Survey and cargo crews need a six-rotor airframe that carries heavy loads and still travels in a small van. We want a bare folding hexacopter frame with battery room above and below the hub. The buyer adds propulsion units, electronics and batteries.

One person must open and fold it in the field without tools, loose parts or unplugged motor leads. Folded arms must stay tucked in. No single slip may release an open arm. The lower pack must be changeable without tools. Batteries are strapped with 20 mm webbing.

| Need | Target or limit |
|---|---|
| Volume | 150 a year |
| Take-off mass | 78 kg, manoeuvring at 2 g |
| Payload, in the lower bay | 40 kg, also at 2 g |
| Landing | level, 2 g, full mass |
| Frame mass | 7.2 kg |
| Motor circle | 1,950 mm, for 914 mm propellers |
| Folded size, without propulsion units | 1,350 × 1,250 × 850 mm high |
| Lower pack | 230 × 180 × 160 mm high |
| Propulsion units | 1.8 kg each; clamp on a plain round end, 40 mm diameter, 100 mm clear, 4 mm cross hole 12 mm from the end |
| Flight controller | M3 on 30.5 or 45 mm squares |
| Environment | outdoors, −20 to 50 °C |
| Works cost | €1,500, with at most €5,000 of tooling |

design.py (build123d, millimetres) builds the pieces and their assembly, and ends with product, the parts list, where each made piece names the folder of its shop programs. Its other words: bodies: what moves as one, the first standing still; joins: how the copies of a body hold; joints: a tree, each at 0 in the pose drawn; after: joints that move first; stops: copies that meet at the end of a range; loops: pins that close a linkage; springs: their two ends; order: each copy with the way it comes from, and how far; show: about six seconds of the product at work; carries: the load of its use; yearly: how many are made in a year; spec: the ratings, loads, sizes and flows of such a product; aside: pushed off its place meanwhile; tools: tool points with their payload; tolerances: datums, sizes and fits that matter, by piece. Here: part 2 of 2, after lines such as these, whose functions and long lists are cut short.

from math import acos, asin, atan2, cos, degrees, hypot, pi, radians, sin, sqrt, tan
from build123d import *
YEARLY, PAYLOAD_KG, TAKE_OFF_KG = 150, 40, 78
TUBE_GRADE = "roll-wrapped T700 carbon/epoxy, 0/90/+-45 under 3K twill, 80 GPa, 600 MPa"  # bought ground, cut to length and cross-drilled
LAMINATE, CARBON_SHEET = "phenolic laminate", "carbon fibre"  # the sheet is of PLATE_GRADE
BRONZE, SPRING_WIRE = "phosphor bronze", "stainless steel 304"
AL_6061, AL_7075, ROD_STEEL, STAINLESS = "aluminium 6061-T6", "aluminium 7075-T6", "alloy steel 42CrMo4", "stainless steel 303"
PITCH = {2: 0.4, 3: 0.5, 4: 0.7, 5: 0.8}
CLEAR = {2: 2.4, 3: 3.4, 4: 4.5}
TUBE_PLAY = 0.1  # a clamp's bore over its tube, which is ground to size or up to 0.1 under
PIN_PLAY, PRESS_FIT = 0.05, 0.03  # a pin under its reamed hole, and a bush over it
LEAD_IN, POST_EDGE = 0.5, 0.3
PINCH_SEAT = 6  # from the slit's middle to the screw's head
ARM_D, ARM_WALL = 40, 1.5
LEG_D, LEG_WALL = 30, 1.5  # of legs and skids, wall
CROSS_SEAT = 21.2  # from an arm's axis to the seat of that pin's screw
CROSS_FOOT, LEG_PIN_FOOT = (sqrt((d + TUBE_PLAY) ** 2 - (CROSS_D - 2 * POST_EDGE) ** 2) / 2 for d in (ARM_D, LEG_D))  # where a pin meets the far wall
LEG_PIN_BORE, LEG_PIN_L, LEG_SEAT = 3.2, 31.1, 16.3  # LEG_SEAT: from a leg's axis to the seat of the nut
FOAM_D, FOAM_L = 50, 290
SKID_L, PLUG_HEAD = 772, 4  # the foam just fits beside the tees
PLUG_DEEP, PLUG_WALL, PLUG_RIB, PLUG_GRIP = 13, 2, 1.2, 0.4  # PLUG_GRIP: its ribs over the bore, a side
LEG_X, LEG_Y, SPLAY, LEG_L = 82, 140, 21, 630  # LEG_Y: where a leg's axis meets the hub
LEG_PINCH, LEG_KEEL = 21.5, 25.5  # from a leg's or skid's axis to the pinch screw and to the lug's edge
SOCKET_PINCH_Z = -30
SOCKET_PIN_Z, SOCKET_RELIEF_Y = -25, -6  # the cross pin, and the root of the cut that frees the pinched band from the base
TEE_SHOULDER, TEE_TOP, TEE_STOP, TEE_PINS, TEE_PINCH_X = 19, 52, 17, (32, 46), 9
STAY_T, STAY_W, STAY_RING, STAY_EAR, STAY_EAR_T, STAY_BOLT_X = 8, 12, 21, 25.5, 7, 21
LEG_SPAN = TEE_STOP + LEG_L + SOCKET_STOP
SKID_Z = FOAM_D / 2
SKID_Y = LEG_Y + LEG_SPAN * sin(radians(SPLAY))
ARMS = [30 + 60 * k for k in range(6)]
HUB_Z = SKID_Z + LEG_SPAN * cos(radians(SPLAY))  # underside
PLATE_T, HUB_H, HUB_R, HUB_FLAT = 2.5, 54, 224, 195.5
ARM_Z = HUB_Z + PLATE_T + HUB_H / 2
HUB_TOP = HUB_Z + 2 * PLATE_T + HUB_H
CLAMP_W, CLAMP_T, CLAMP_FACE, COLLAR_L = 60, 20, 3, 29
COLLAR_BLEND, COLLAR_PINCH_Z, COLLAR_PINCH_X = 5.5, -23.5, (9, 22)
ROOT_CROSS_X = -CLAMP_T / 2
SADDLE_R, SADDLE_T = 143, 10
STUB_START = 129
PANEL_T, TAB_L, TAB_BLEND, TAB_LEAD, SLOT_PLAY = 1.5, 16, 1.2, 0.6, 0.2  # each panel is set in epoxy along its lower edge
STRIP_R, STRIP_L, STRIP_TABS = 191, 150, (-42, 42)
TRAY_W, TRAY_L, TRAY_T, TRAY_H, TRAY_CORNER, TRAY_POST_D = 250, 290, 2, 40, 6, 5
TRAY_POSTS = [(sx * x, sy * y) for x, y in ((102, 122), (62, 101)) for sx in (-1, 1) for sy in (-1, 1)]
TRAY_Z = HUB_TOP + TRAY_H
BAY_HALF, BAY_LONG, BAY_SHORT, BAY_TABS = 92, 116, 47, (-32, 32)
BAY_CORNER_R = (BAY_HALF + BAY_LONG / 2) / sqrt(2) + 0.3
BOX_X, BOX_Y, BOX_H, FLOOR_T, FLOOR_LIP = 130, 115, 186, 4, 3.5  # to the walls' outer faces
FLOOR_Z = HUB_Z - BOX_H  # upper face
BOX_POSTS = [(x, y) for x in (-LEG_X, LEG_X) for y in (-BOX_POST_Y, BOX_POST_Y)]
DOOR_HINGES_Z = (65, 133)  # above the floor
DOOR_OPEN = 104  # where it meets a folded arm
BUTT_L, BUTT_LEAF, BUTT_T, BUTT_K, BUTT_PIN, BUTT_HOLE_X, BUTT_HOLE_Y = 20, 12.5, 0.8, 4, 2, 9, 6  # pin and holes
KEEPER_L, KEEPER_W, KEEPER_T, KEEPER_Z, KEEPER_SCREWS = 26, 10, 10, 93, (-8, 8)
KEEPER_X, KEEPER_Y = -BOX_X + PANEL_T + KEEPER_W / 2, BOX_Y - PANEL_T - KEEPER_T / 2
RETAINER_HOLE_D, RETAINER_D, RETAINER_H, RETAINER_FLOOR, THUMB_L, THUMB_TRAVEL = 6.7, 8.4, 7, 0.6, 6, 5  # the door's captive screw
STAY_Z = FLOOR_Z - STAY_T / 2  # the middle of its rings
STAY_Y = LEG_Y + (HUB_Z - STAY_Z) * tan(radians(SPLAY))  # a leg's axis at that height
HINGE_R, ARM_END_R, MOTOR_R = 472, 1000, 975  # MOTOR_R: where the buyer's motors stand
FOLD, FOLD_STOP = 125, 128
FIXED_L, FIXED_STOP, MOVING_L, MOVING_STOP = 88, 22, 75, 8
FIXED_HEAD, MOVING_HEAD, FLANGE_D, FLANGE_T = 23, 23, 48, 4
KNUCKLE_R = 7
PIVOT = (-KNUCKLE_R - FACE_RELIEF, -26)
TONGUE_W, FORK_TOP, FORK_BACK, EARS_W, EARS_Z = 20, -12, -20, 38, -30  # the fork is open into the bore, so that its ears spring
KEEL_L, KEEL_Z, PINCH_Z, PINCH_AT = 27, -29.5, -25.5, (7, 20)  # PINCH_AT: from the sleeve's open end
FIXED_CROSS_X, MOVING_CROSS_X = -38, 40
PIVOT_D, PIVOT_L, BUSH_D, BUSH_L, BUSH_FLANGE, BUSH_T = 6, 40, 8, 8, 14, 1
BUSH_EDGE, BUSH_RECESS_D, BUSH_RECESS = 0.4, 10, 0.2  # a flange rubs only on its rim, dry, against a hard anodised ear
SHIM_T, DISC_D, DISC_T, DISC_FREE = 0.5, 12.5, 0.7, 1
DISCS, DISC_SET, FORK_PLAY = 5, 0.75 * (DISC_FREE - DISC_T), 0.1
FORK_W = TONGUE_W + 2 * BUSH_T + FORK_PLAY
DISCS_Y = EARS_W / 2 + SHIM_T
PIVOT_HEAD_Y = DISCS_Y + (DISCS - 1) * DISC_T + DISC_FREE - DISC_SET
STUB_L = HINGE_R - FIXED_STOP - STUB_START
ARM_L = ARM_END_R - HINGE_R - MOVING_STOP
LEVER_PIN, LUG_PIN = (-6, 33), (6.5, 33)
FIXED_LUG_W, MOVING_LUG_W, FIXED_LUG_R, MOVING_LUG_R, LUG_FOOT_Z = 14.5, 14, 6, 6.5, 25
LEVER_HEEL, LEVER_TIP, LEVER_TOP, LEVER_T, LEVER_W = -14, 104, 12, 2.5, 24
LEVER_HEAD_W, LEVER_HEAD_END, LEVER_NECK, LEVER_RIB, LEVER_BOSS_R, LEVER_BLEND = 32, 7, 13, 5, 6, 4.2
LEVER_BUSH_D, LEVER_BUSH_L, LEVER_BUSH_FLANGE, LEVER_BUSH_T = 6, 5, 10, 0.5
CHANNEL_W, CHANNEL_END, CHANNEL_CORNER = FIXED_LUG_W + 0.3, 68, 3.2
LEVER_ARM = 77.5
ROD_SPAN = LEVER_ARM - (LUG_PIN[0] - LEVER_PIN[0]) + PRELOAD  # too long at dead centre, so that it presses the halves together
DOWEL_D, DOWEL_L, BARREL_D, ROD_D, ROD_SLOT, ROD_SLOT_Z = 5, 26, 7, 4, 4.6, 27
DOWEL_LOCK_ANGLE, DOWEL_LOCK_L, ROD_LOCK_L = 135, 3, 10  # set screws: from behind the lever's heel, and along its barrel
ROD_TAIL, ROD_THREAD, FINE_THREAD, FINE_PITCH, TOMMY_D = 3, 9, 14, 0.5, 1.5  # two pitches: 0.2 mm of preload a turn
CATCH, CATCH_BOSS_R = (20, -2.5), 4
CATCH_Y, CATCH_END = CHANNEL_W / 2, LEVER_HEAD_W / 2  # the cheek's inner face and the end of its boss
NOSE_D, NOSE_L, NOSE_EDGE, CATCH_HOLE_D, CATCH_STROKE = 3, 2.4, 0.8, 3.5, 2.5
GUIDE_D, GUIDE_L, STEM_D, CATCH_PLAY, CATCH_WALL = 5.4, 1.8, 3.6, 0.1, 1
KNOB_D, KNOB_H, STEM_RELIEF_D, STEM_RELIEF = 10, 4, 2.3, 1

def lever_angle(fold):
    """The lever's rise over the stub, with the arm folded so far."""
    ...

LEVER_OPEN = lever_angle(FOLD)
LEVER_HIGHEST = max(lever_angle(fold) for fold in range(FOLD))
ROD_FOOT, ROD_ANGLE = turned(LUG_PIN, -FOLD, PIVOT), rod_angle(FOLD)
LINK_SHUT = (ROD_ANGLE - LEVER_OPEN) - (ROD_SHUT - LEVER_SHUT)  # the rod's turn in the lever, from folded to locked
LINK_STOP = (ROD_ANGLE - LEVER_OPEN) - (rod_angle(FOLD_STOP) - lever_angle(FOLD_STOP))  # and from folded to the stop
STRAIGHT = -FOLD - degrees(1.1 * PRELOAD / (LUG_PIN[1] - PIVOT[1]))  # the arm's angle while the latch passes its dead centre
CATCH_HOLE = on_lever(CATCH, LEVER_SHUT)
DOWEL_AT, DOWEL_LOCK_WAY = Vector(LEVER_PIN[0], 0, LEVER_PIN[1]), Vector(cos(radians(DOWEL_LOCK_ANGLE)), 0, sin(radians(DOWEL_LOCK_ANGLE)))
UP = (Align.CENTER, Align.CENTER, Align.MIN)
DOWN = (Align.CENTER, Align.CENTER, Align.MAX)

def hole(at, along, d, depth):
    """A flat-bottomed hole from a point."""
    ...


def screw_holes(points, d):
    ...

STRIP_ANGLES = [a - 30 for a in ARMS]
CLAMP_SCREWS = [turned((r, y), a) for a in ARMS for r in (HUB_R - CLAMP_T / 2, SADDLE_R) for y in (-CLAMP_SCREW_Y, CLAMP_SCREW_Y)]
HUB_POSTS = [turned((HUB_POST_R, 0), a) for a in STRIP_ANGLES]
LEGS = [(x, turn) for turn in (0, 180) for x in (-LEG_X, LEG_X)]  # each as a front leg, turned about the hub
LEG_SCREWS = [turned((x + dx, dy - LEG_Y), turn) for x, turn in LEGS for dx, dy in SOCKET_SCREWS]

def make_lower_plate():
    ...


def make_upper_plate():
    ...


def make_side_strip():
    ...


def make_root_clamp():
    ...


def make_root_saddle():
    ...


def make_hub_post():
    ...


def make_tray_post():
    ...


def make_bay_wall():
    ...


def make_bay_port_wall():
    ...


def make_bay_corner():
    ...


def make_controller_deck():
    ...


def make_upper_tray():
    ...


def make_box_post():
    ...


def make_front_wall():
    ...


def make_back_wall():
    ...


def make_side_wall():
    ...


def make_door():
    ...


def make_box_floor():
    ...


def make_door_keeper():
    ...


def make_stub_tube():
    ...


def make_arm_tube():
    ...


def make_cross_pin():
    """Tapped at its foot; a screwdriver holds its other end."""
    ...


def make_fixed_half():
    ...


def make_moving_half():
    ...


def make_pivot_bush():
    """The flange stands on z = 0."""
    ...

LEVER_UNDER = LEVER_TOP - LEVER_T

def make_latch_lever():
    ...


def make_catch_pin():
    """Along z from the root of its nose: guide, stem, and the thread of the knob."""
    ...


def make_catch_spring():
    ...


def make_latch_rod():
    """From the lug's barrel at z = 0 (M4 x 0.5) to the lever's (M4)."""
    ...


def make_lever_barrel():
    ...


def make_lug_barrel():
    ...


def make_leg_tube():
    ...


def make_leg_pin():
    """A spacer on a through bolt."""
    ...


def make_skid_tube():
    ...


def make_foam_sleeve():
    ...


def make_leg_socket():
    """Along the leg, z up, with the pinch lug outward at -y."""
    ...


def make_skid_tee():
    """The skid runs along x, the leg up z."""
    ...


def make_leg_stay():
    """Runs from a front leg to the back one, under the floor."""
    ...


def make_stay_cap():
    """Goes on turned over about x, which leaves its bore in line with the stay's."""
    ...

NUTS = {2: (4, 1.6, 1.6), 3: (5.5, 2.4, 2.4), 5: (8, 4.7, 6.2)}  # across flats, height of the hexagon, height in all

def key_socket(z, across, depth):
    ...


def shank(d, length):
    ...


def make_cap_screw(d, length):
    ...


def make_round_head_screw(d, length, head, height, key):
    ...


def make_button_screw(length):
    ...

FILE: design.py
def make_hinge_screw():
    return make_round_head_screw(2, 5, 4, 1.6, 1.3)


def make_nut(d):
    across, hexagon, height = NUTS[d]
    with BuildPart() as nut:
        with BuildSketch():
            RegularPolygon(across / 2, 6, major_radius=False)
        extrude(amount=hexagon)
        if height > hexagon:
            with Locations((0, 0, hexagon)):
                Cone(0.47 * across, 0.4 * across, height - hexagon, align=UP)
        hole((0, 0, 0), (0, 0, 1), d, height)
    return nut.part


def make_set_screw(length):
    with BuildPart() as screw:
        shank(3, length)
        key_socket(0, 1.5, 1.2)
    return screw.part


def make_pivot_screw():
    """ISO 7379; the shoulder stands on z = 0."""
    with BuildPart() as screw:
        with Locations((0, 0, PIVOT_L)):
            Cylinder(5, 4.5, align=UP)
        chamfer(screw.edges().group_by(Axis.Z)[-1], 0.4)
        Cylinder(PIVOT_D / 2 - 0.01, PIVOT_L, align=UP)
        shank(5, 9.5)
        key_socket(PIVOT_L + 4.5, 3, 2.4)
    return screw.part


def make_lever_bush():
    """The flange stands on z = 0."""
    with BuildPart() as bush:
        Cylinder(LEVER_BUSH_D / 2, LEVER_BUSH_L - LEVER_BUSH_T, align=DOWN)
        chamfer(bush.edges().group_by(Axis.Z)[0], 0.3 * LEVER_BUSH_T)
        Cylinder(LEVER_BUSH_FLANGE / 2, LEVER_BUSH_T, align=UP)
        Cylinder((DOWEL_D + PIN_PLAY) / 2, 2 * LEVER_BUSH_L, mode=Mode.SUBTRACT)
    return bush.part


def make_thrust_washer():
    with BuildPart() as washer:
        Cylinder(KNUCKLE_R, SHIM_T, align=UP)
        Cylinder(PIVOT_D / 2 + 0.05, 2 * SHIM_T, mode=Mode.SUBTRACT)
    return washer.part


def make_disc_spring():
    """Drawn unloaded."""
    with BuildPart() as disc:
        with BuildSketch(Plane.XZ):
            Polygon((DISC_D / 2, 0), (DISC_D / 2, DISC_T), (PIVOT_D / 2 + 0.1, DISC_FREE), (PIVOT_D / 2 + 0.1, DISC_FREE - DISC_T), align=None)
        revolve(axis=Axis.Z)
    return disc.part


def make_dowel():
    with BuildPart() as dowel:
        Cylinder(DOWEL_D / 2, DOWEL_L, align=UP)
        chamfer(dowel.edges().filter_by(GeomType.CIRCLE), LEAD_IN)
    return dowel.part


def knurled_disc(z, d, height):
    with Locations((0, 0, z)):
        Cylinder(d / 2, height, align=UP)
        with PolarLocations(d / 2, 2 * d):
            Box(0.6, 0.6, height, rotation=(0, 0, 45), align=UP, mode=Mode.SUBTRACT)


def make_catch_knob():
    with BuildPart() as knob:
        knurled_disc(0, KNOB_D, KNOB_H)
        hole((0, 0, 0), (0, 0, 1), 3, KNOB_H)
    return knob.part


def make_butt_leaf(knuckles):
    """The pin is the z axis; the leaf runs along +x with its back on y = BUTT_K / 2."""
    third = BUTT_L / 3
    with BuildPart() as leaf:
        with BuildSketch(Plane.XZ.offset(-BUTT_K / 2)):
            with Locations((BUTT_K / 2 + 0.2, 0)):
                RectangleRounded(BUTT_LEAF - BUTT_K / 2 - 0.2, BUTT_L, 0.5, align=(Align.MIN, Align.CENTER))
            with Locations(*[(0, k * third) for k in knuckles]):
                Rectangle(BUTT_K, third - 0.15, align=(Align.MIN, Align.CENTER))
            screw_holes([(BUTT_HOLE_X, -BUTT_HOLE_Y), (BUTT_HOLE_X, BUTT_HOLE_Y)], 2)
        extrude(amount=BUTT_T)
        with Locations(*[(0, 0, k * third) for k in knuckles]):
            Cylinder(BUTT_K / 2, third - 0.15)
        if len(knuckles) > 1:
            Cylinder(BUTT_PIN / 2, BUTT_L)
        else:
            Cylinder(BUTT_PIN / 2 + 0.03, BUTT_L, mode=Mode.SUBTRACT)
    return leaf.part


def make_retainer():
    """Its broaching shank is pressed into the door, whose face is z = 0; the spring and the lip that keeps the screw are inside."""
    with BuildPart() as retainer:
        Cylinder((RETAINER_HOLE_D + 0.08) / 2, PANEL_T - 0.1, align=DOWN)
        Cylinder(RETAINER_D / 2, RETAINER_H, align=UP)
        hole((0, 0, RETAINER_FLOOR), (0, 0, 1), 6.1, RETAINER_H)
        hole((0, 0, -PANEL_T), (0, 0, 1), CLEAR[3], RETAINER_H)
    return retainer.part


def make_thumb_screw():
    with BuildPart() as screw:
        knurled_disc(RETAINER_H + 0.2, 12, 2.5)
        with Locations((0, 0, RETAINER_FLOOR)):
            Cylinder(3, RETAINER_H, align=UP)
            shank(3, THUMB_L + RETAINER_FLOOR)
    return screw.part


def make_skid_plug():
    rib = LEG_D / 2 - LEG_WALL + PLUG_GRIP
    with BuildPart() as plug:
        Cylinder(LEG_D / 2, PLUG_HEAD, align=UP)
        fillet(plug.edges().group_by(Axis.Z)[-1], 1.6)
        Cylinder(rib - PLUG_RIB, PLUG_DEEP, align=DOWN)
        with Locations(*[(0, 0, -3 * k) for k in range(1, 5)]):
            Cylinder(rib, PLUG_RIB, align=UP)
        hole((0, 0, 0), (0, 0, -1), 2 * (rib - PLUG_RIB - PLUG_WALL), PLUG_DEEP)
    return plug.part


def facing(at, way, x=None):
    """Puts a part's origin at a point, with its z axis that way."""
    return Plane(at, x_dir=x, z_dir=way).location


def swung(centre, angle):
    """Turns a hinge's piece downward about a pin across the arm."""
    return Pos(centre[0], 0, centre[1]) * Rot(0, angle, 0) * Pos(-centre[0], 0, -centre[1])


def upright(distance, z, angle):
    """Stands a panel at a distance from the hub's axis."""
    return Rot(0, 0, angle) * facing((distance - PANEL_T / 2, 0, z), (1, 0, 0), (0, 1, 0))


Y_PLUS, Y_MINUS, Z_PLUS, Z_MINUS = (0, 1, 0), (0, -1, 0), (0, 0, 1), (0, 0, -1)
STUBS = [Rot(0, 0, a) * Pos(0, 0, ARM_Z) for a in ARMS]
HINGES = [s * Pos(HINGE_R, 0, 0) for s in STUBS]
OUTERS = [h * swung(PIVOT, FOLD) for h in HINGES]
LEVERS = [h * Pos(LEVER_PIN[0], 0, LEVER_PIN[1]) * Rot(0, -LEVER_OPEN, 0) for h in HINGES]
RODS = [h * Pos(ROD_FOOT[0], 0, ROD_FOOT[1]) * Rot(0, -ROD_ANGLE, 0) for h in HINGES]  # x runs up the rod
SOCKETS = [Rot(0, 0, turn) * Pos(x, -LEG_Y, HUB_Z) * Rot(-SPLAY, 0, 0) for x, turn in LEGS]
TEES = [s * Pos(0, 0, -LEG_SPAN) for s in SOCKETS]
RINGS = [Rot(0, 0, turn) * Pos(x, -STAY_Y, STAY_Z) for x, turn in LEGS]
LEG_PINS = [place * Pos(0, 0, z) for t, s in zip(TEES, SOCKETS) for place, z in ((t, TEE_PINS[0]), (t, TEE_PINS[1]), (s, SOCKET_PIN_Z))]
SKIDS = [Rot(0, 0, turn) * Pos(0, -SKID_Y, SKID_Z) for turn in (0, 180)]
DOOR_PIN = (-BOX_X - BUTT_K / 2, -BOX_Y - BUTT_K / 2)
FRAME_LEAVES = [Pos(*DOOR_PIN, FLOOR_Z + z) for z in DOOR_HINGES_Z]
DOOR_LEAVES = [p * facing((0, 0, 0), Z_MINUS, Y_PLUS) for p in FRAME_LEAVES]
CROSSINGS = [s * Pos(HUB_R + ROOT_CROSS_X, 0, 0) for s in STUBS] + [h * Pos(FIXED_CROSS_X, 0, 0) for h in HINGES] + [o * Pos(MOVING_CROSS_X, 0, 0) for o in OUTERS]
THUMB_AT = (-BOX_X, KEEPER_Y, FLOOR_Z + KEEPER_Z)


def on_pivot(distance, side):
    return facing((PIVOT[0], side * distance, PIVOT[1]), (0, side, 0), Z_PLUS)


def on_catch(y):
    return facing((CATCH[0], y, CATCH[1]), Y_PLUS, (1, 0, 0))


if __name__ == "__main__":
    side_strip, bay_wall, bay_corner = make_side_strip(), make_bay_wall(), make_bay_corner()
    hub_post, tray_post, box_post = make_hub_post(), make_tray_post(), make_box_post()
    root_clamp, root_saddle, stub_tube, arm_tube, cross_pin = make_root_clamp(), make_root_saddle(), make_stub_tube(), make_arm_tube(), make_cross_pin()
    fixed_half, moving_half, latch_lever, latch_rod = make_fixed_half(), make_moving_half(), make_latch_lever(), make_latch_rod()
    lever_barrel, lug_barrel, leg_pin = make_lever_barrel(), make_lug_barrel(), make_leg_pin()
    leg_socket, leg_tube, leg_stay, stay_cap = make_leg_socket(), make_leg_tube(), make_leg_stay(), make_stay_cap()
    skid_tee, skid_tube, foam_sleeve, skid_plug = make_skid_tee(), make_skid_tube(), make_foam_sleeve(), make_skid_plug()
    pivot_screw, bush, thrust_washer, disc_spring, dowel = make_pivot_screw(), make_pivot_bush(), make_thrust_washer(), make_disc_spring(), make_dowel()
    lever_bush, catch_pin, catch_spring, catch_knob = make_lever_bush(), make_catch_pin(), make_catch_spring(), make_catch_knob()
    rod_lock, dowel_lock = make_set_screw(ROD_LOCK_L), make_set_screw(DOWEL_LOCK_L)
    frame_leaf, door_leaf, hinge_screw = make_butt_leaf((-1, 1)), make_butt_leaf((0,)), make_hinge_screw()
    m4x10, m4x20, m3x12, m3x35 = make_cap_screw(4, 10), make_cap_screw(4, 20), make_cap_screw(3, 12), make_cap_screw(3, 35)
    m3x8, m3x10 = make_button_screw(8), make_button_screw(10)
    m2_nut, m3_nut, m5_nut = make_nut(2), make_nut(3), make_nut(5)
    leaf_holes = [leaf * Pos(BUTT_HOLE_X, BUTT_K / 2, z) for leaf in FRAME_LEAVES + DOOR_LEAVES for z in (-BUTT_HOLE_Y, BUTT_HOLE_Y)]
    assembly = Compound(children=[
        Pos(0, 0, HUB_Z) * make_lower_plate(),  # Lower plate-1
        Pos(0, 0, HUB_TOP - PLATE_T) * make_upper_plate(),  # Upper plate-1
        *[upright(STRIP_R, HUB_Z + PLATE_T, a) * side_strip for a in STRIP_ANGLES],  # Side strip
        *[Pos(*p, HUB_Z + PLATE_T) * hub_post for p in HUB_POSTS],  # Hub post
        *[s * Pos(HUB_R, 0, 0) * root_clamp for s in STUBS],  # Root clamp
        *[s * Pos(SADDLE_R, 0, 0) * root_saddle for s in STUBS],  # Root saddle
        *[s * Pos(STUB_START, 0, 0) * stub_tube for s in STUBS],  # Stub tube
        *[h * fixed_half for h in HINGES],  # Fixed hinge half
        *[o * moving_half for o in OUTERS],  # Moving hinge half
        *[o * Pos(MOVING_STOP, 0, 0) * arm_tube for o in OUTERS],  # Arm tube
        *[c * facing((0, -CROSS_FOOT, 0), Y_PLUS, Z_PLUS) * cross_pin for c in CROSSINGS],  # Cross pin
        *[c * facing((0, -CROSS_SEAT, 0), Y_MINUS) * m3x8 for c in CROSSINGS],  # Cross screw, thread lock
        *[h * on_pivot(PIVOT_HEAD_Y - PIVOT_L, 1) * pivot_screw for h in HINGES],  # Pivot screw
        *[h * on_pivot(EARS_W / 2, -1) * m5_nut for h in HINGES],  # Pivot nut
        *[o * on_pivot(TONGUE_W / 2, side) * bush for o in OUTERS for side in (1, -1)],  # Pivot bush
        *[h * on_pivot(EARS_W / 2, 1) * thrust_washer for h in HINGES],  # Thrust washer
        *[h * on_pivot(DISCS_Y + n * DISC_T, 1) * disc_spring for h in HINGES for n in range(DISCS)],  # Disc spring
        *[v * latch_lever for v in LEVERS],  # Latch lever
        *[v * facing((0, -DOWEL_L / 2, 0), Y_PLUS) * dowel for v in LEVERS],  # Lever dowel
        *[h * facing(DOWEL_AT + DOWEL_LOCK_WAY * (DOWEL_D / 2 + DOWEL_LOCK_L), DOWEL_LOCK_WAY) * dowel_lock for h in HINGES],  # Dowel set screw, thread lock
        *[v * facing((0, side * LEVER_W / 2, 0), (0, side, 0)) * lever_bush for v in LEVERS for side in (1, -1)],  # Lever bush
        *[v * on_catch(CATCH_Y) * catch_pin for v in LEVERS],  # Safety catch pin
        *[v * on_catch(CATCH_Y + GUIDE_L) * catch_spring for v in LEVERS],  # Safety catch spring
        *[v * on_catch(CATCH_END) * catch_knob for v in LEVERS],  # Safety catch knob, thread lock
        *[r * Rot(0, 90, 0) * latch_rod for r in RODS],  # Latch rod
        *[r * facing((0, 0, 0), Y_PLUS, (1, 0, 0)) * lug_barrel for r in RODS],  # Lug barrel
        *[r * facing((ROD_SPAN, 0, 0), Y_PLUS, (1, 0, 0)) * lever_barrel for r in RODS],  # Lever barrel
        *[r * facing((ROD_SPAN, ROD_D / 2 + ROD_LOCK_L, 0), Y_PLUS) * rod_lock for r in RODS],  # Rod set screw, thread lock
        Pos(0, 0, TRAY_Z) * make_upper_tray(),  # Upper tray-1
        *[Pos(*p, HUB_TOP) * tray_post for p in TRAY_POSTS],  # Tray post
        Pos(0, 0, HUB_TOP) * make_controller_deck(),  # Controller deck-1
        *[upright(BAY_HALF, HUB_TOP, a) * bay_wall for a in (0, 180, 270)],  # Bay wall
        upright(BAY_HALF, HUB_TOP, 90) * make_bay_port_wall(),  # Bay port wall-1
        *[upright(BAY_CORNER_R, HUB_TOP, a) * bay_corner for a in (45, 135, 225, 315)],  # Bay corner
        Pos(0, 0, FLOOR_Z - FLOOR_T) * make_box_floor(),  # Box floor-1
        *[Pos(*p, FLOOR_Z) * box_post for p in BOX_POSTS],  # Box post
        upright(BOX_Y - PANEL_T / 2, FLOOR_Z, 270) * make_front_wall(),  # Front wall-1
        upright(PANEL_T / 2 - BOX_Y, FLOOR_Z, 270) * make_back_wall(),  # Back wall-1
        upright(BOX_X - PANEL_T / 2, FLOOR_Z, 0) * make_side_wall(),  # Side wall-1
        upright(PANEL_T / 2 - BOX_X, FLOOR_Z, 0) * make_door(),  # Battery door-1
        Pos(KEEPER_X, KEEPER_Y, FLOOR_Z + KEEPER_Z) * make_door_keeper(),  # Door keeper-1
        facing(THUMB_AT, (-1, 0, 0)) * make_retainer(),  # Thumb screw retainer-1
        facing(THUMB_AT, (-1, 0, 0)) * make_thumb_screw(),  # Thumb screw-1
        *[p * frame_leaf for p in FRAME_LEAVES],  # Hinge fixed leaf
        *[p * door_leaf for p in DOOR_LEAVES],  # Hinge door leaf
        *[p * facing((0, -BUTT_T, 0), Y_MINUS) * hinge_screw for p in leaf_holes],  # Hinge screw, thread lock
        *[p * facing((0, PANEL_T, 0), Y_PLUS) * m2_nut for p in leaf_holes],  # Hinge nut
        *[s * leg_socket for s in SOCKETS],  # Leg socket
        *[t * Pos(0, 0, TEE_STOP) * Rot(0, -90, 0) * Rot(90, 0, 0) * leg_tube for t in TEES],  # Leg tube
        *[Pos(x, 0, STAY_Z) * leg_stay for x in (-LEG_X, LEG_X)],  # Leg stay
        *[s * Rot(180, 0, 0) * stay_cap for s in RINGS],  # Stay cap
        *[t * skid_tee for t in TEES],  # Skid tee
        *[p * facing((-LEG_PIN_FOOT, 0, 0), (1, 0, 0)) * leg_pin for p in LEG_PINS],  # Leg pin
        *[p * facing((LEG_PIN_L - LEG_PIN_FOOT, 0, 0), (1, 0, 0)) * m3x35 for p in LEG_PINS],  # Leg screw, thread lock
        *[p * facing((-LEG_SEAT, 0, 0), (-1, 0, 0)) * m3_nut for p in LEG_PINS],  # Leg nut
        *[s * Pos(-SKID_L / 2, 0, 0) * skid_tube for s in SKIDS],  # Skid tube
        *[s * Rot(0, 0, a) * Pos(SKID_L / 2 + PLUG_HEAD - FOAM_L, 0, 0) * foam_sleeve for s in SKIDS for a in (0, 180)],  # Foam sleeve
        *[s * facing((side * SKID_L / 2, 0, 0), (side, 0, 0)) * skid_plug for s in SKIDS for side in (1, -1)],  # Skid plug
        *[facing((*p, HUB_Z), Z_MINUS) * m4x10 for p in CLAMP_SCREWS],  # Clamp screw, thread lock
        *[Pos(*p, HUB_TOP) * m4x10 for p in CLAMP_SCREWS],  # Clamp screw, thread lock
        *[Pos(*p, HUB_Z + PLATE_T) * m4x10 for p in BOX_POSTS],  # Box screw, thread lock
        *[facing((*p, HUB_Z), Z_MINUS) * m3x8 for p in HUB_POSTS],  # Post screw, thread lock
        *[Pos(*p, HUB_TOP + PANEL_T) * m3x10 for p in HUB_POSTS],  # Deck screw, thread lock
        *[facing((*p, HUB_TOP - PLATE_T), Z_MINUS) * m3x8 for p in TRAY_POSTS],  # Tray screw, thread lock
        *[Pos(*p, TRAY_Z + TRAY_T) * m3x8 for p in TRAY_POSTS],  # Tray screw, thread lock
        *[Pos(*p, HUB_Z + PLATE_T) * m3x8 for p in LEG_SCREWS],  # Socket screw, thread lock
        *[facing((*p, FLOOR_Z - FLOOR_T - STAY_T), Z_MINUS) * m4x20 for p in BOX_POSTS],  # Stay screw, thread lock
        *[facing((KEEPER_X, BOX_Y, FLOOR_Z + KEEPER_Z + z), Y_PLUS) * m3x8 for z in KEEPER_SCREWS],  # Keeper screw, thread lock
        *[s * facing((HUB_R + x, PINCH_SEAT, COLLAR_PINCH_Z), Y_PLUS) * m3x12 for s in STUBS for x in COLLAR_PINCH_X],  # Root pinch screw, thread lock
        *[h * facing((x - FIXED_L, PINCH_SEAT, PINCH_Z), Y_PLUS) * m3x12 for h in HINGES for x in PINCH_AT],  # Hinge pinch screw, thread lock
        *[o * facing((MOVING_L - x, PINCH_SEAT, PINCH_Z), Y_PLUS) * m3x12 for o in OUTERS for x in PINCH_AT],  # Hinge pinch screw, thread lock
        *[s * facing((PINCH_SEAT, -LEG_PINCH, SOCKET_PINCH_Z), (1, 0, 0)) * m3x12 for s in SOCKETS],  # Socket pinch screw, thread lock
        *[t * facing((x, LEG_PINCH, -PINCH_SEAT), Z_MINUS) * m3x12 for t in TEES for x in (-TEE_PINCH_X, TEE_PINCH_X)],  # Tee pinch screw, thread lock
        *[s * facing((x, -PINCH_SEAT, 0), Y_MINUS) * m3x12 for s in RINGS for x in (-STAY_BOLT_X, STAY_BOLT_X)],  # Cap screw, thread lock
    ])


# The product

CARBON, BLACK = "#2a2b2f plastic", "#1b1b1e anodised aluminium"
SIX, FOUR = range(1, 7), range(1, 5)


def named(name):
    """The catch's knob, and every screw but the thumb screw and the one with a lock nut, goes on with thread lock."""
    locked = name.endswith((" screw", " knob")) and name not in ("Pivot screw", "Thumb screw")
    return f"{name}, thread lock" if locked else name


def made(name, material, finish, **more):
    return {name: {"folder": name.lower().replace(" ", "_"), "material": material, "finish": finish, **more}}


def bought(name, what, finish="#202022 zinc flake steel", **more):
    return {named(name): {"bought": what, "finish": finish, **more}}


def carbon_tube(name, d, wall, length):
    grams = round(1.5e-3 * pi * (d - wall) * wall * length)
    return bought(name, f"carbon tube {d} x {d - 2 * wall:g} x {length}, {TUBE_GRADE}", CARBON, material="carbon fibre", grams=grams)


def thread(male, d, start, end, pitch=None):
    return {"male": male, "d": d, "pitch": pitch or PITCH[d], "from": list(start), "to": list(end)}


def one(name, n):
    return f"{named(name)}-{n}"


def copies(name, numbers):
    return [one(name, n) for n in numbers]


def pair(name, k):
    return copies(name, (2 * k - 1, 2 * k))


def spot(place, x=0, y=0, z=0):
    return list((place * Pos(x, y, z)).position)


def way(place, x=0, y=0, z=0):
    return list((place * Pos(x, y, z)).position - place.position)


def put(names, come_from=None, travel=20):
    names = [names] if isinstance(names, str) else names
    return {"put": names} if come_from is None else {"put": names, "from": list(come_from), "travel": travel}


def stub_steps(k):
    s = STUBS[k - 1]
    out, back, left, right = way(s, x=1), way(s, x=-1), way(s, y=1), way(s, y=-1)
    return [
        {"group": f"stub {k}", "steps": [
            put(f"Stub tube-{k}"),
            put(f"Fixed hinge half-{k}", out, FIXED_L),
            put(f"Root clamp-{k}", back, HUB_R + COLLAR_L - STUB_START + 5),
            put(f"Root saddle-{k}", back, 30),
            put(copies("Cross pin", (k, k + 6)), left, 55),
            put(copies("Cross screw", (k, k + 6)), right),
            put(pair("Root pinch screw", k) + pair("Hinge pinch screw", k), left, 35)]},
        put(f"@stub {k}", Z_PLUS, 70)]


def arm_steps(k):
    o, r = OUTERS[k - 1], RODS[k - 1]
    left, right = way(o, y=1), way(o, y=-1)
    near, far = 2 * k - 1, 2 * k
    return [
        {"group": f"arm {k}", "steps": [
            put(f"Moving hinge half-{k}"),
            put(f"Pivot bush-{near}", left, 12), put(f"Pivot bush-{far}", right, 12),
            put(f"Arm tube-{k}", way(o, x=1), MOVING_L),
            put(f"Cross pin-{k + 12}", left, 45),
            put(one("Cross screw", k + 12), right),
            put(pair("Hinge pinch screw", k + 6), left, 35),
            put(f"Lug barrel-{k}", left, 20)]},
        put(f"@arm {k}", way(HINGES[k - 1], x=1, z=-1), 40),
        {"group": f"pivot {k}", "steps": [
            put(f"Pivot screw-{k}"), *[put(f"Disc spring-{DISCS * k - n}", right, 55) for n in range(DISCS)], put(f"Thrust washer-{k}", right, 55)]},
        put(f"@pivot {k}", left, 55),
        put(f"Pivot nut-{k}", right, 15),
        put(f"Latch rod-{k}", way(r, x=1), 15),  # run in 4.2 mm too deep
        {"group": f"lever {k}", "steps": [
            put(f"Latch lever-{k}"),
            put([f"Lever bush-{near}", f"Lever barrel-{k}"], left, 30), put(f"Lever bush-{far}", right, 10),
            put(f"Safety catch spring-{k}", right, 35), put(f"Safety catch pin-{k}", right, 40),
            put(one("Safety catch knob", k), left, 10)]},
        put(f"@lever {k}", way(r, x=1), 30),  # the rod is turned back by its cross hole, and so screws into the lever's barrel
        put([f"Lever dowel-{k}", one("Rod set screw", k)], left, 30),
        put(one("Dowel set screw", k), way(HINGES[k - 1], *DOWEL_LOCK_WAY), 8)]


def leg_steps(k):
    t, foot, top = TEES[k - 1], (3 * k - 2, 3 * k - 1), (3 * k,)
    right, left, down = way(t, x=1), way(t, x=-1), way(t, z=-1)

    def bolts(numbers):
        return [put(copies("Leg pin", numbers), right, 35), put(copies("Leg screw", numbers), right, 40), put(copies("Leg nut", numbers), left, 10)]

    return [
        {"group": f"leg {k}", "steps": [put(f"Leg tube-{k}"), put(f"Skid tee-{k}", down, 45), *bolts(foot)]},
        put(f"@leg {k}", down, 260),
        *bolts(top),
        put(one("Socket pinch screw", k), right, 30),
        put(f"Stay cap-{k}", way(RINGS[k - 1], y=-1), 25),
        put(pair("Cap screw", k), way(RINGS[k - 1], y=-1), 25)]


def skid_steps(k):
    legs, t = (2 * k - 1, 2 * k), TEES[2 * k - 1]
    right, left = way(t, x=1), way(t, x=-1)
    return [
        put(f"Skid tube-{k}", right, SKID_L),
        put(pair("Tee pinch screw", legs[0]) + pair("Tee pinch screw", legs[1]), way(t, z=-1), 30),
        put(f"Skid plug-{legs[0]}", right, 20), put(f"Skid plug-{legs[1]}", left, 20),
        put(f"Foam sleeve-{legs[0]}", right, FOAM_L + 5), put(f"Foam sleeve-{legs[1]}", left, FOAM_L + 5)]


def arm_joints(k):
    """Fold, latch and link are one four-bar linkage: the fold's friction and stops serve all three."""
    h, v = HINGES[k - 1], LEVERS[k - 1]
    across = way(h, y=1)
    linkage = {"type": "hinge", "axis": across, "holds_by": [f"Fixed hinge half-{k}", f"Pivot bush-{2 * k - 1}"], "after": {f"catch {k}": CATCH_STROKE}}
    return [
        {"name": f"fold {k}", "on": "frame", "moves": f"arm {k}", "at": spot(h, PIVOT[0], 0, PIVOT[1]), "range": [STRAIGHT, FOLD_STOP - FOLD], **linkage},
        {"name": f"latch {k}", "on": "frame", "moves": f"lever {k}", "at": spot(v), "range": [LEVER_OPEN - LEVER_HIGHEST, LEVER_OPEN - lever_angle(FOLD_STOP)], **linkage},
        {"name": f"link {k}", "on": f"lever {k}", "moves": f"rod {k}", "at": spot(v, LEVER_ARM), "range": [LINK_STOP, LINK_SHUT], **linkage},
        {"name": f"catch {k}", "type": "slide", "on": f"lever {k}", "moves": f"pin {k}", "at": spot(v * on_catch(CATCH_Y)), "axis": across, "range": [0, CATCH_STROKE]}]


def every(joint, value):
    return {f"{joint} {k}": value for k in SIX}


CAPTIVE = "captive panel screw M3, knurled head 12, sprung, with broaching retainer for a 6.7 hole in 1.5 laminate"
UNSCREWED = 360 * THUMB_TRAVEL / PITCH[3]
BUTT = "stainless butt hinge 20 x 25 x 0.8, opens 270 degrees"
PANELS = {"Lower plate-1": copies("Side strip", SIX), "Box floor-1": ["Front wall-1", "Back wall-1", "Side wall-1"],
          "Upper plate-1": [*copies("Bay wall", (1, 2, 3)), "Bay port wall-1", *copies("Bay corner", FOUR)]}

product = {
    "name": "Folding carbon hexacopter frame",
    "yearly": YEARLY,
    "pieces": {
        **{n: p for name in ("Lower plate", "Upper plate", "Box floor") for n, p in made(name, CARBON_SHEET, CARBON).items()},
        **{n: p for name in ("Side strip", "Upper tray", "Controller deck", "Bay wall", "Bay port wall", "Bay corner",
                             "Front wall", "Back wall", "Side wall", "Battery door") for n, p in made(name, LAMINATE, CARBON).items()},
        **{n: p for name in ("Hub post", "Tray post", "Box post", "Root clamp", "Root saddle", "Door keeper", "Leg socket", "Leg stay", "Stay cap", "Skid tee",
                             "Cross pin", "Leg pin") for n, p in made(name, AL_6061, BLACK).items()},
        **made("Fixed hinge half", AL_7075, BLACK),
        **made("Moving hinge half", AL_7075, BLACK),
        **made("Latch lever", AL_7075, "#55575e anodised aluminium"),
        **made("Latch rod", ROD_STEEL, "#3a3b3f zinc steel", threads=[
            thread(True, ROD_D, (0, 0, -ROD_TAIL), (0, 0, FINE_THREAD - ROD_TAIL), FINE_PITCH),
            thread(True, ROD_D, (0, 0, ROD_SPAN + ROD_TAIL - ROD_THREAD), (0, 0, ROD_SPAN + ROD_TAIL))]),
        **made("Lever barrel", STAINLESS, "stainless steel", threads=[thread(False, ROD_D, (-BARREL_D / 2, 0, 0), (BARREL_D / 2, 0, 0))]),
        **made("Lug barrel", STAINLESS, "stainless steel", threads=[thread(False, ROD_D, (-BARREL_D / 2, 0, 0), (BARREL_D / 2, 0, 0), FINE_PITCH)]),
        **made("Pivot bush", BRONZE, "bronze"),
        **made("Safety catch pin", STAINLESS, "stainless steel"),
        **made("Safety catch spring", SPRING_WIRE, "stainless steel"),
        **made("Foam sleeve", "foam", "#232326 rubber"),
        **carbon_tube("Stub tube", ARM_D, ARM_WALL, STUB_L),
        **carbon_tube("Arm tube", ARM_D, ARM_WALL, ARM_L),
        **carbon_tube("Leg tube", LEG_D, LEG_WALL, LEG_L),
        **carbon_tube("Skid tube", LEG_D, LEG_WALL, SKID_L),
        **bought("Pivot screw", "shoulder screw 6 x 40, M5, ISO 7379, 12.9", material="alloy steel 12.9", grams=12.6, threads=[thread(True, 5, (0, 0, 0), (0, 0, -9.5))]),
        **bought("Pivot nut", "ISO7040 M5"),
        **bought("Thrust washer", "shim ring 6 x 14 x 0.5, hard stainless steel", "stainless steel", material="stainless spring steel 301", grams=0.49),
        **bought("Disc spring", "disc spring DIN 2093 A, 12.5 x 6.2 x 0.7, 660 N", material="spring steel 51CrV4", grams=0.51, flexible=True),
        **bought("Lever bush", "flanged plain bush 5 x 6 x 5, flange 10, fibre-filled polyamide, 80 MPa", "black plastic", material="PA6-GF30", grams=0.09),
        **bought("Lever dowel", f"ISO2338 {DOWEL_D}x{DOWEL_L}", "stainless steel"),
        **bought("Safety catch knob", "knurled nut M3, flat, 10 x 4, stainless steel, black", "blackened steel", material="stainless steel 303", grams=2.1,
                 threads=[thread(False, 3, (0, 0, 0), (0, 0, KNOB_H))]),
        **bought("Rod set screw", f"ISO4026 M3x{ROD_LOCK_L}"),

        **bought("Dowel set screw", f"ISO4026 M3x{DOWEL_LOCK_L}"),
        **bought("Hinge fixed leaf", BUTT, "stainless steel", material="stainless steel 304", grams=2.8),
        **bought("Hinge door leaf", BUTT, "stainless steel", material="stainless steel 304", grams=1.9),
        **bought("Hinge screw", "ISO7045 M2x5", "stainless steel"),
        **bought("Hinge nut", "ISO4032 M2", "stainless steel"),
        **bought("Thumb screw retainer", CAPTIVE, "stainless steel", material="stainless steel 303", grams=1.9),
        **bought("Thumb screw", CAPTIVE, "stainless steel", material="stainless steel 303", grams=4, threads=[thread(True, 3, (0, 0, 0), (0, 0, -THUMB_L))]),
        **bought("Skid plug", "ribbed rubber plug for tube 30 x 1.5", "black rubber", material="rubber EPDM", grams=5.9),
        **bought("Leg screw", "ISO4762 M3x35"),
        **bought("Leg nut", "ISO4032 M3"),
        **bought("Stay screw", "ISO4762 M4x20"),
        **bought("Deck screw", "ISO7380 M3x10"),
        **{n: p for name in ("Clamp screw", "Box screw") for n, p in bought(name, "ISO4762 M4x10").items()},
        **{n: p for name in ("Cross screw", "Post screw", "Tray screw", "Socket screw", "Keeper screw") for n, p in bought(name, "ISO7380 M3x8").items()},
        **{n: p for name in ("Root pinch screw", "Hinge pinch screw", "Socket pinch screw", "Tee pinch screw", "Cap screw") for n, p in bought(name, "ISO4762 M3x12").items()},
    },
    "bodies": {
        "frame": ["Lower plate-1"],
        **{f"arm {k}": [f"Moving hinge half-{k}", f"Arm tube-{k}", f"Cross pin-{k + 12}", one("Cross screw", k + 12),
                        *pair("Pivot bush", k), *pair("Hinge pinch screw", k + 6)] for k in SIX},
        **{f"lever {k}": [f"Latch lever-{k}", f"Safety catch spring-{k}", *pair("Lever bush", k)] for k in SIX},
        **{f"rod {k}": [f"Latch rod-{k}", f"Lever barrel-{k}", f"Lug barrel-{k}", one("Rod set screw", k)] for k in SIX},
        **{f"pin {k}": [f"Safety catch pin-{k}", one("Safety catch knob", k)] for k in SIX},
        "door": ["Battery door-1", "Thumb screw retainer-1", *pair("Hinge door leaf", 1), *copies("Hinge screw", range(5, 9)), *copies("Hinge nut", range(5, 9))],
        "door screw": ["Thumb screw-1"],
    },
    "joins": [
        *[[f"Stub tube-{k}", f"{clamp}-{k}", "clamp"] for k in SIX for clamp in ("Root clamp", "Fixed hinge half")],
        *[[f"Arm tube-{k}", f"Moving hinge half-{k}", "clamp"] for k in SIX],
        *[[name, f"Moving hinge half-{k}", "press"] for k in SIX for name in pair("Pivot bush", k)],
        *[[name, f"Latch lever-{k}", "press"] for k in SIX for name in pair("Lever bush", k)],
        *[[f"Leg tube-{k}", f"Leg socket-{k}", "clamp"] for k in FOUR],
        *[[f"Leg tube-{k}", f"Leg stay-{stay}", "clamp"] for k, stay in zip(FOUR, (1, 2, 2, 1))],
        *[[panel, plate, "glue"] for plate, panels in PANELS.items() for panel in panels],
        ["Thumb screw retainer-1", "Battery door-1", "press"],
        *[[f"Skid tube-{(k + 1) // 2}", f"{name}-{k}", how] for k in FOUR for name, how in (("Skid tee", "clamp"), ("Skid plug", "press"), ("Foam sleeve", "press"))],
    ],
    "joints": [
        *[joint for k in SIX for joint in arm_joints(k)],
        {"name": "door", "type": "hinge", "on": "frame", "moves": "door", "at": [*DOOR_PIN, FLOOR_Z + DOOR_HINGES_Z[0]], "axis": [0, 0, 1], "range": [0, DOOR_OPEN],
         "after": {"door screw": UNSCREWED}},
        {"name": "door screw", "type": "screw", "on": "door", "moves": "door screw", "at": list(THUMB_AT), "axis": [-1, 0, 0], "pitch": PITCH[3], "range": [0, UNSCREWED]},
    ],
    "loops": [{"between": [f"rod {k}", f"arm {k}"], "at": spot(RODS[k - 1]), "axis": way(RODS[k - 1], y=1)} for k in SIX],
    "springs": [{"copy": f"Safety catch spring-{k}", "from": [f"pin {k}", spot(v * on_catch(CATCH_Y + GUIDE_L))], "to": [f"lever {k}", spot(v * on_catch(CATCH_END - CATCH_WALL))]}
                for k, v in zip(SIX, LEVERS)],
    "stops": [{"joint": f"fold {k}", "at": at, "between": [f"Moving hinge half-{k}", f"Fixed hinge half-{k}"]} for k in SIX for at in (STRAIGHT, FOLD_STOP - FOLD)]
    + [{"joint": f"link {k}", "at": LINK_SHUT, "between": [f"Latch lever-{k}", f"Moving hinge half-{k}"]} for k in SIX]
    + [{"joint": f"catch {k}", "at": at, "between": [one(name, k), f"Latch lever-{k}"]} for k in SIX for at, name in ((0, "Safety catch knob"), (CATCH_STROKE, "Safety catch pin"))]
    + [{"joint": "door", "at": DOOR_OPEN, "between": ["Battery door-1", "Arm tube-4"]}],
    "order": [
        put("Lower plate-1"),
        put(copies("Leg socket", FOUR) + copies("Box post", FOUR), Z_MINUS),
        put(copies("Socket screw", range(1, 17)) + copies("Box screw", FOUR) + copies("Hub post", SIX), Z_PLUS),
        put(copies("Post screw", SIX), Z_MINUS),
        *[step for k in SIX for step in stub_steps(k)],
        put(copies("Clamp screw", range(1, 25)), Z_MINUS),
        put(copies("Side strip", SIX), Z_PLUS, 60),
        {"group": "lid", "steps": [put("Upper plate-1"), put(copies("Tray post", range(1, 9)), Z_PLUS), put(copies("Tray screw", range(1, 9)), Z_MINUS)]},
        put("@lid", Z_PLUS),
        put(copies("Clamp screw", range(25, 49)), Z_PLUS),  # tightened with each stub lifted, so that its tenons bear
        put("Controller deck-1", Z_PLUS),
        put(copies("Deck screw", SIX), Z_PLUS),
        put(PANELS["Upper plate-1"][:4], Z_PLUS, 50),
        put(PANELS["Upper plate-1"][4:], Z_PLUS, 50),
        put("Upper tray-1", Z_PLUS),
        put(copies("Tray screw", range(9, 17)), Z_PLUS),
        {"group": "door", "steps": [put("Battery door-1"), put(["Thumb screw retainer-1", "Thumb screw-1"], (-1, 0, 0))]},
        {"group": "front", "steps": [
            put("Front wall-1"),
            *[put([f"Hinge fixed leaf-{k}", f"Hinge door leaf-{k}"], (-1, -1, 0)) for k in (1, 2)],
            put(copies("Hinge screw", FOUR), Y_MINUS), put(copies("Hinge nut", FOUR), Y_PLUS, 5),
            put("@door", Y_PLUS),
            put(copies("Hinge screw", range(5, 9)), (-1, 0, 0)), put(copies("Hinge nut", range(5, 9)), (1, 0, 0))]},
        {"group": "back", "steps": [put("Back wall-1"), put("Door keeper-1", Y_MINUS), put(pair("Keeper screw", 1), Y_PLUS)]},
        {"group": "box", "steps": [
            put("Box floor-1"), put("@front", Z_PLUS), put("Side wall-1", Z_PLUS), {**put("@back", Z_PLUS, 30), "aside": {"Thumb screw-1": [-THUMB_TRAVEL, 0, 0]}}]},
        put("@box", Z_MINUS, BOX_H + 10),
        put(pair("Leg stay", 1), Z_MINUS),
        put(copies("Stay screw", FOUR), Z_MINUS, 25),
        *[step for k in FOUR for step in leg_steps(k)],
        *[step for k in (1, 2) for step in skid_steps(k)],
        *[step for k in SIX for step in arm_steps(k)],
    ],
    "show": [
        {"move": move, "seconds": seconds} for move, seconds in (
            (every("catch", CATCH_STROKE), 0.2), (every("link", LINK_SHUT), 2), ({**every("catch", 0), "door screw": UNSCREWED}, 0.5), ({"door": DOOR_OPEN}, 0.7),
            ({"door": 0}, 0.7), ({**every("catch", CATCH_STROKE), "door screw": 0}, 0.5), (every("link", 0), 2), (every("catch", 0), 0.2))
    ],
    "tools": [{"on": "Box floor-1", "at": [0, 0, FLOOR_Z], "payload_kg": PAYLOAD_KG}],
    "carries": [{"on": ["Box floor-1"], "newtons": round(9.81 * PAYLOAD_KG)}],
    "tolerances": {
        "Fixed hinge half": {"general": "ISO 2768-mK", "datums": [
            [0, 0, FLANGE_D / 2 - 2], [-FIXED_L / 2, 0, (ARM_D + TUBE_PLAY) / 2], [PIVOT[0], EARS_W / 2 - 2, PIVOT[1] + PIVOT_D / 2]], "features": [
            *[{"at": [PIVOT[0], side * (EARS_W / 2 - 2), PIVOT[1]], "d": PIVOT_D, "size": "H7", "position": 0.1} for side in (-1, 1)],
            {"at": [LEVER_PIN[0], 0, LEVER_PIN[1]], "d": DOWEL_D, "size": "H7", "position": 0.1},
            *[{"at": [PIVOT[0] - BUSH_RECESS_D / 2, side * FORK_W / 2, PIVOT[1]], "place": 0.02} for side in (-1, 1)],
            *[{"at": [LEVER_PIN[0], side * FIXED_LUG_W / 2, LEVER_PIN[1] + DOWEL_D], "place": 0.05} for side in (-1, 1)]]},
        "Moving hinge half": {"general": "ISO 2768-mK", "datums": [
            [0, 0, FLANGE_D / 2 - 2], [MOVING_L / 2, 0, (ARM_D + TUBE_PLAY) / 2], [PIVOT[0], 0, PIVOT[1] + BUSH_D / 2]], "features": [
            {"at": [PIVOT[0], 0, PIVOT[1]], "d": BUSH_D, "size": "H7", "position": 0.1},
            {"at": [LUG_PIN[0], ROD_SLOT, LUG_PIN[1]], "d": BARREL_D, "size": "H7", "position": 0.1},
            {"at": [CATCH_HOLE[0], ROD_SLOT, CATCH_HOLE[1]], "d": CATCH_HOLE_D, "position": 0.1},
            *[{"at": [PIVOT[0] - BUSH_D / 2 - 2, side * TONGUE_W / 2, PIVOT[1]], "place": 0.02} for side in (-1, 1)]]},
        "Latch lever": {"general": "ISO 2768-mK", "datums": [[LEVER_ARM / 2, LEVER_W / 2, LEVER_UNDER - 2], [0, LEVER_W / 2 - 2, LEVER_BUSH_D / 2]], "features": [
            {"at": [0, LEVER_W / 2 - 2, 0], "d": LEVER_BUSH_D, "size": "H7"},
            {"at": [LEVER_ARM, LEVER_W / 2 - 2, 0], "d": BARREL_D, "size": "H7", "position": 0.1},
            {"at": [CATCH[0], CATCH_Y + GUIDE_L, CATCH[1]], "d": GUIDE_D + CATCH_PLAY, "position": 0.1},
            *[{"at": [0, side * CHANNEL_W / 2, LEVER_BOSS_R], "place": 0.05} for side in (-1, 1)]]},
        "Pivot bush": {"general": "ISO 2768-fH", "datums": [[BUSH_RECESS_D / 2, 0, 0], [(BUSH_D + PRESS_FIT) / 2, 0, -BUSH_L / 2]], "features": [
            {"at": [0, 0, -BUSH_L / 2], "d": BUSH_D + PRESS_FIT, "size": "js7"}, {"at": [BUSH_FLANGE / 2 - 1, 0, BUSH_T], "place": 0.02}]},
    },
    "spec": {"grams": 7200, "size": [None, 1120, 760], "use": "vehicle, outdoor", "celsius": [-20, 50],
             # One rotor's thrust at 2 g, as the locked arm hands it to its stub
             "loads": [{"on": "Fixed hinge half-1", "newtons": round(2 * 9.81 * TAKE_OFF_KG / len(ARMS)), "way": list(Z_PLUS), "at": spot(STUBS[0], MOTOR_R)}]},
}
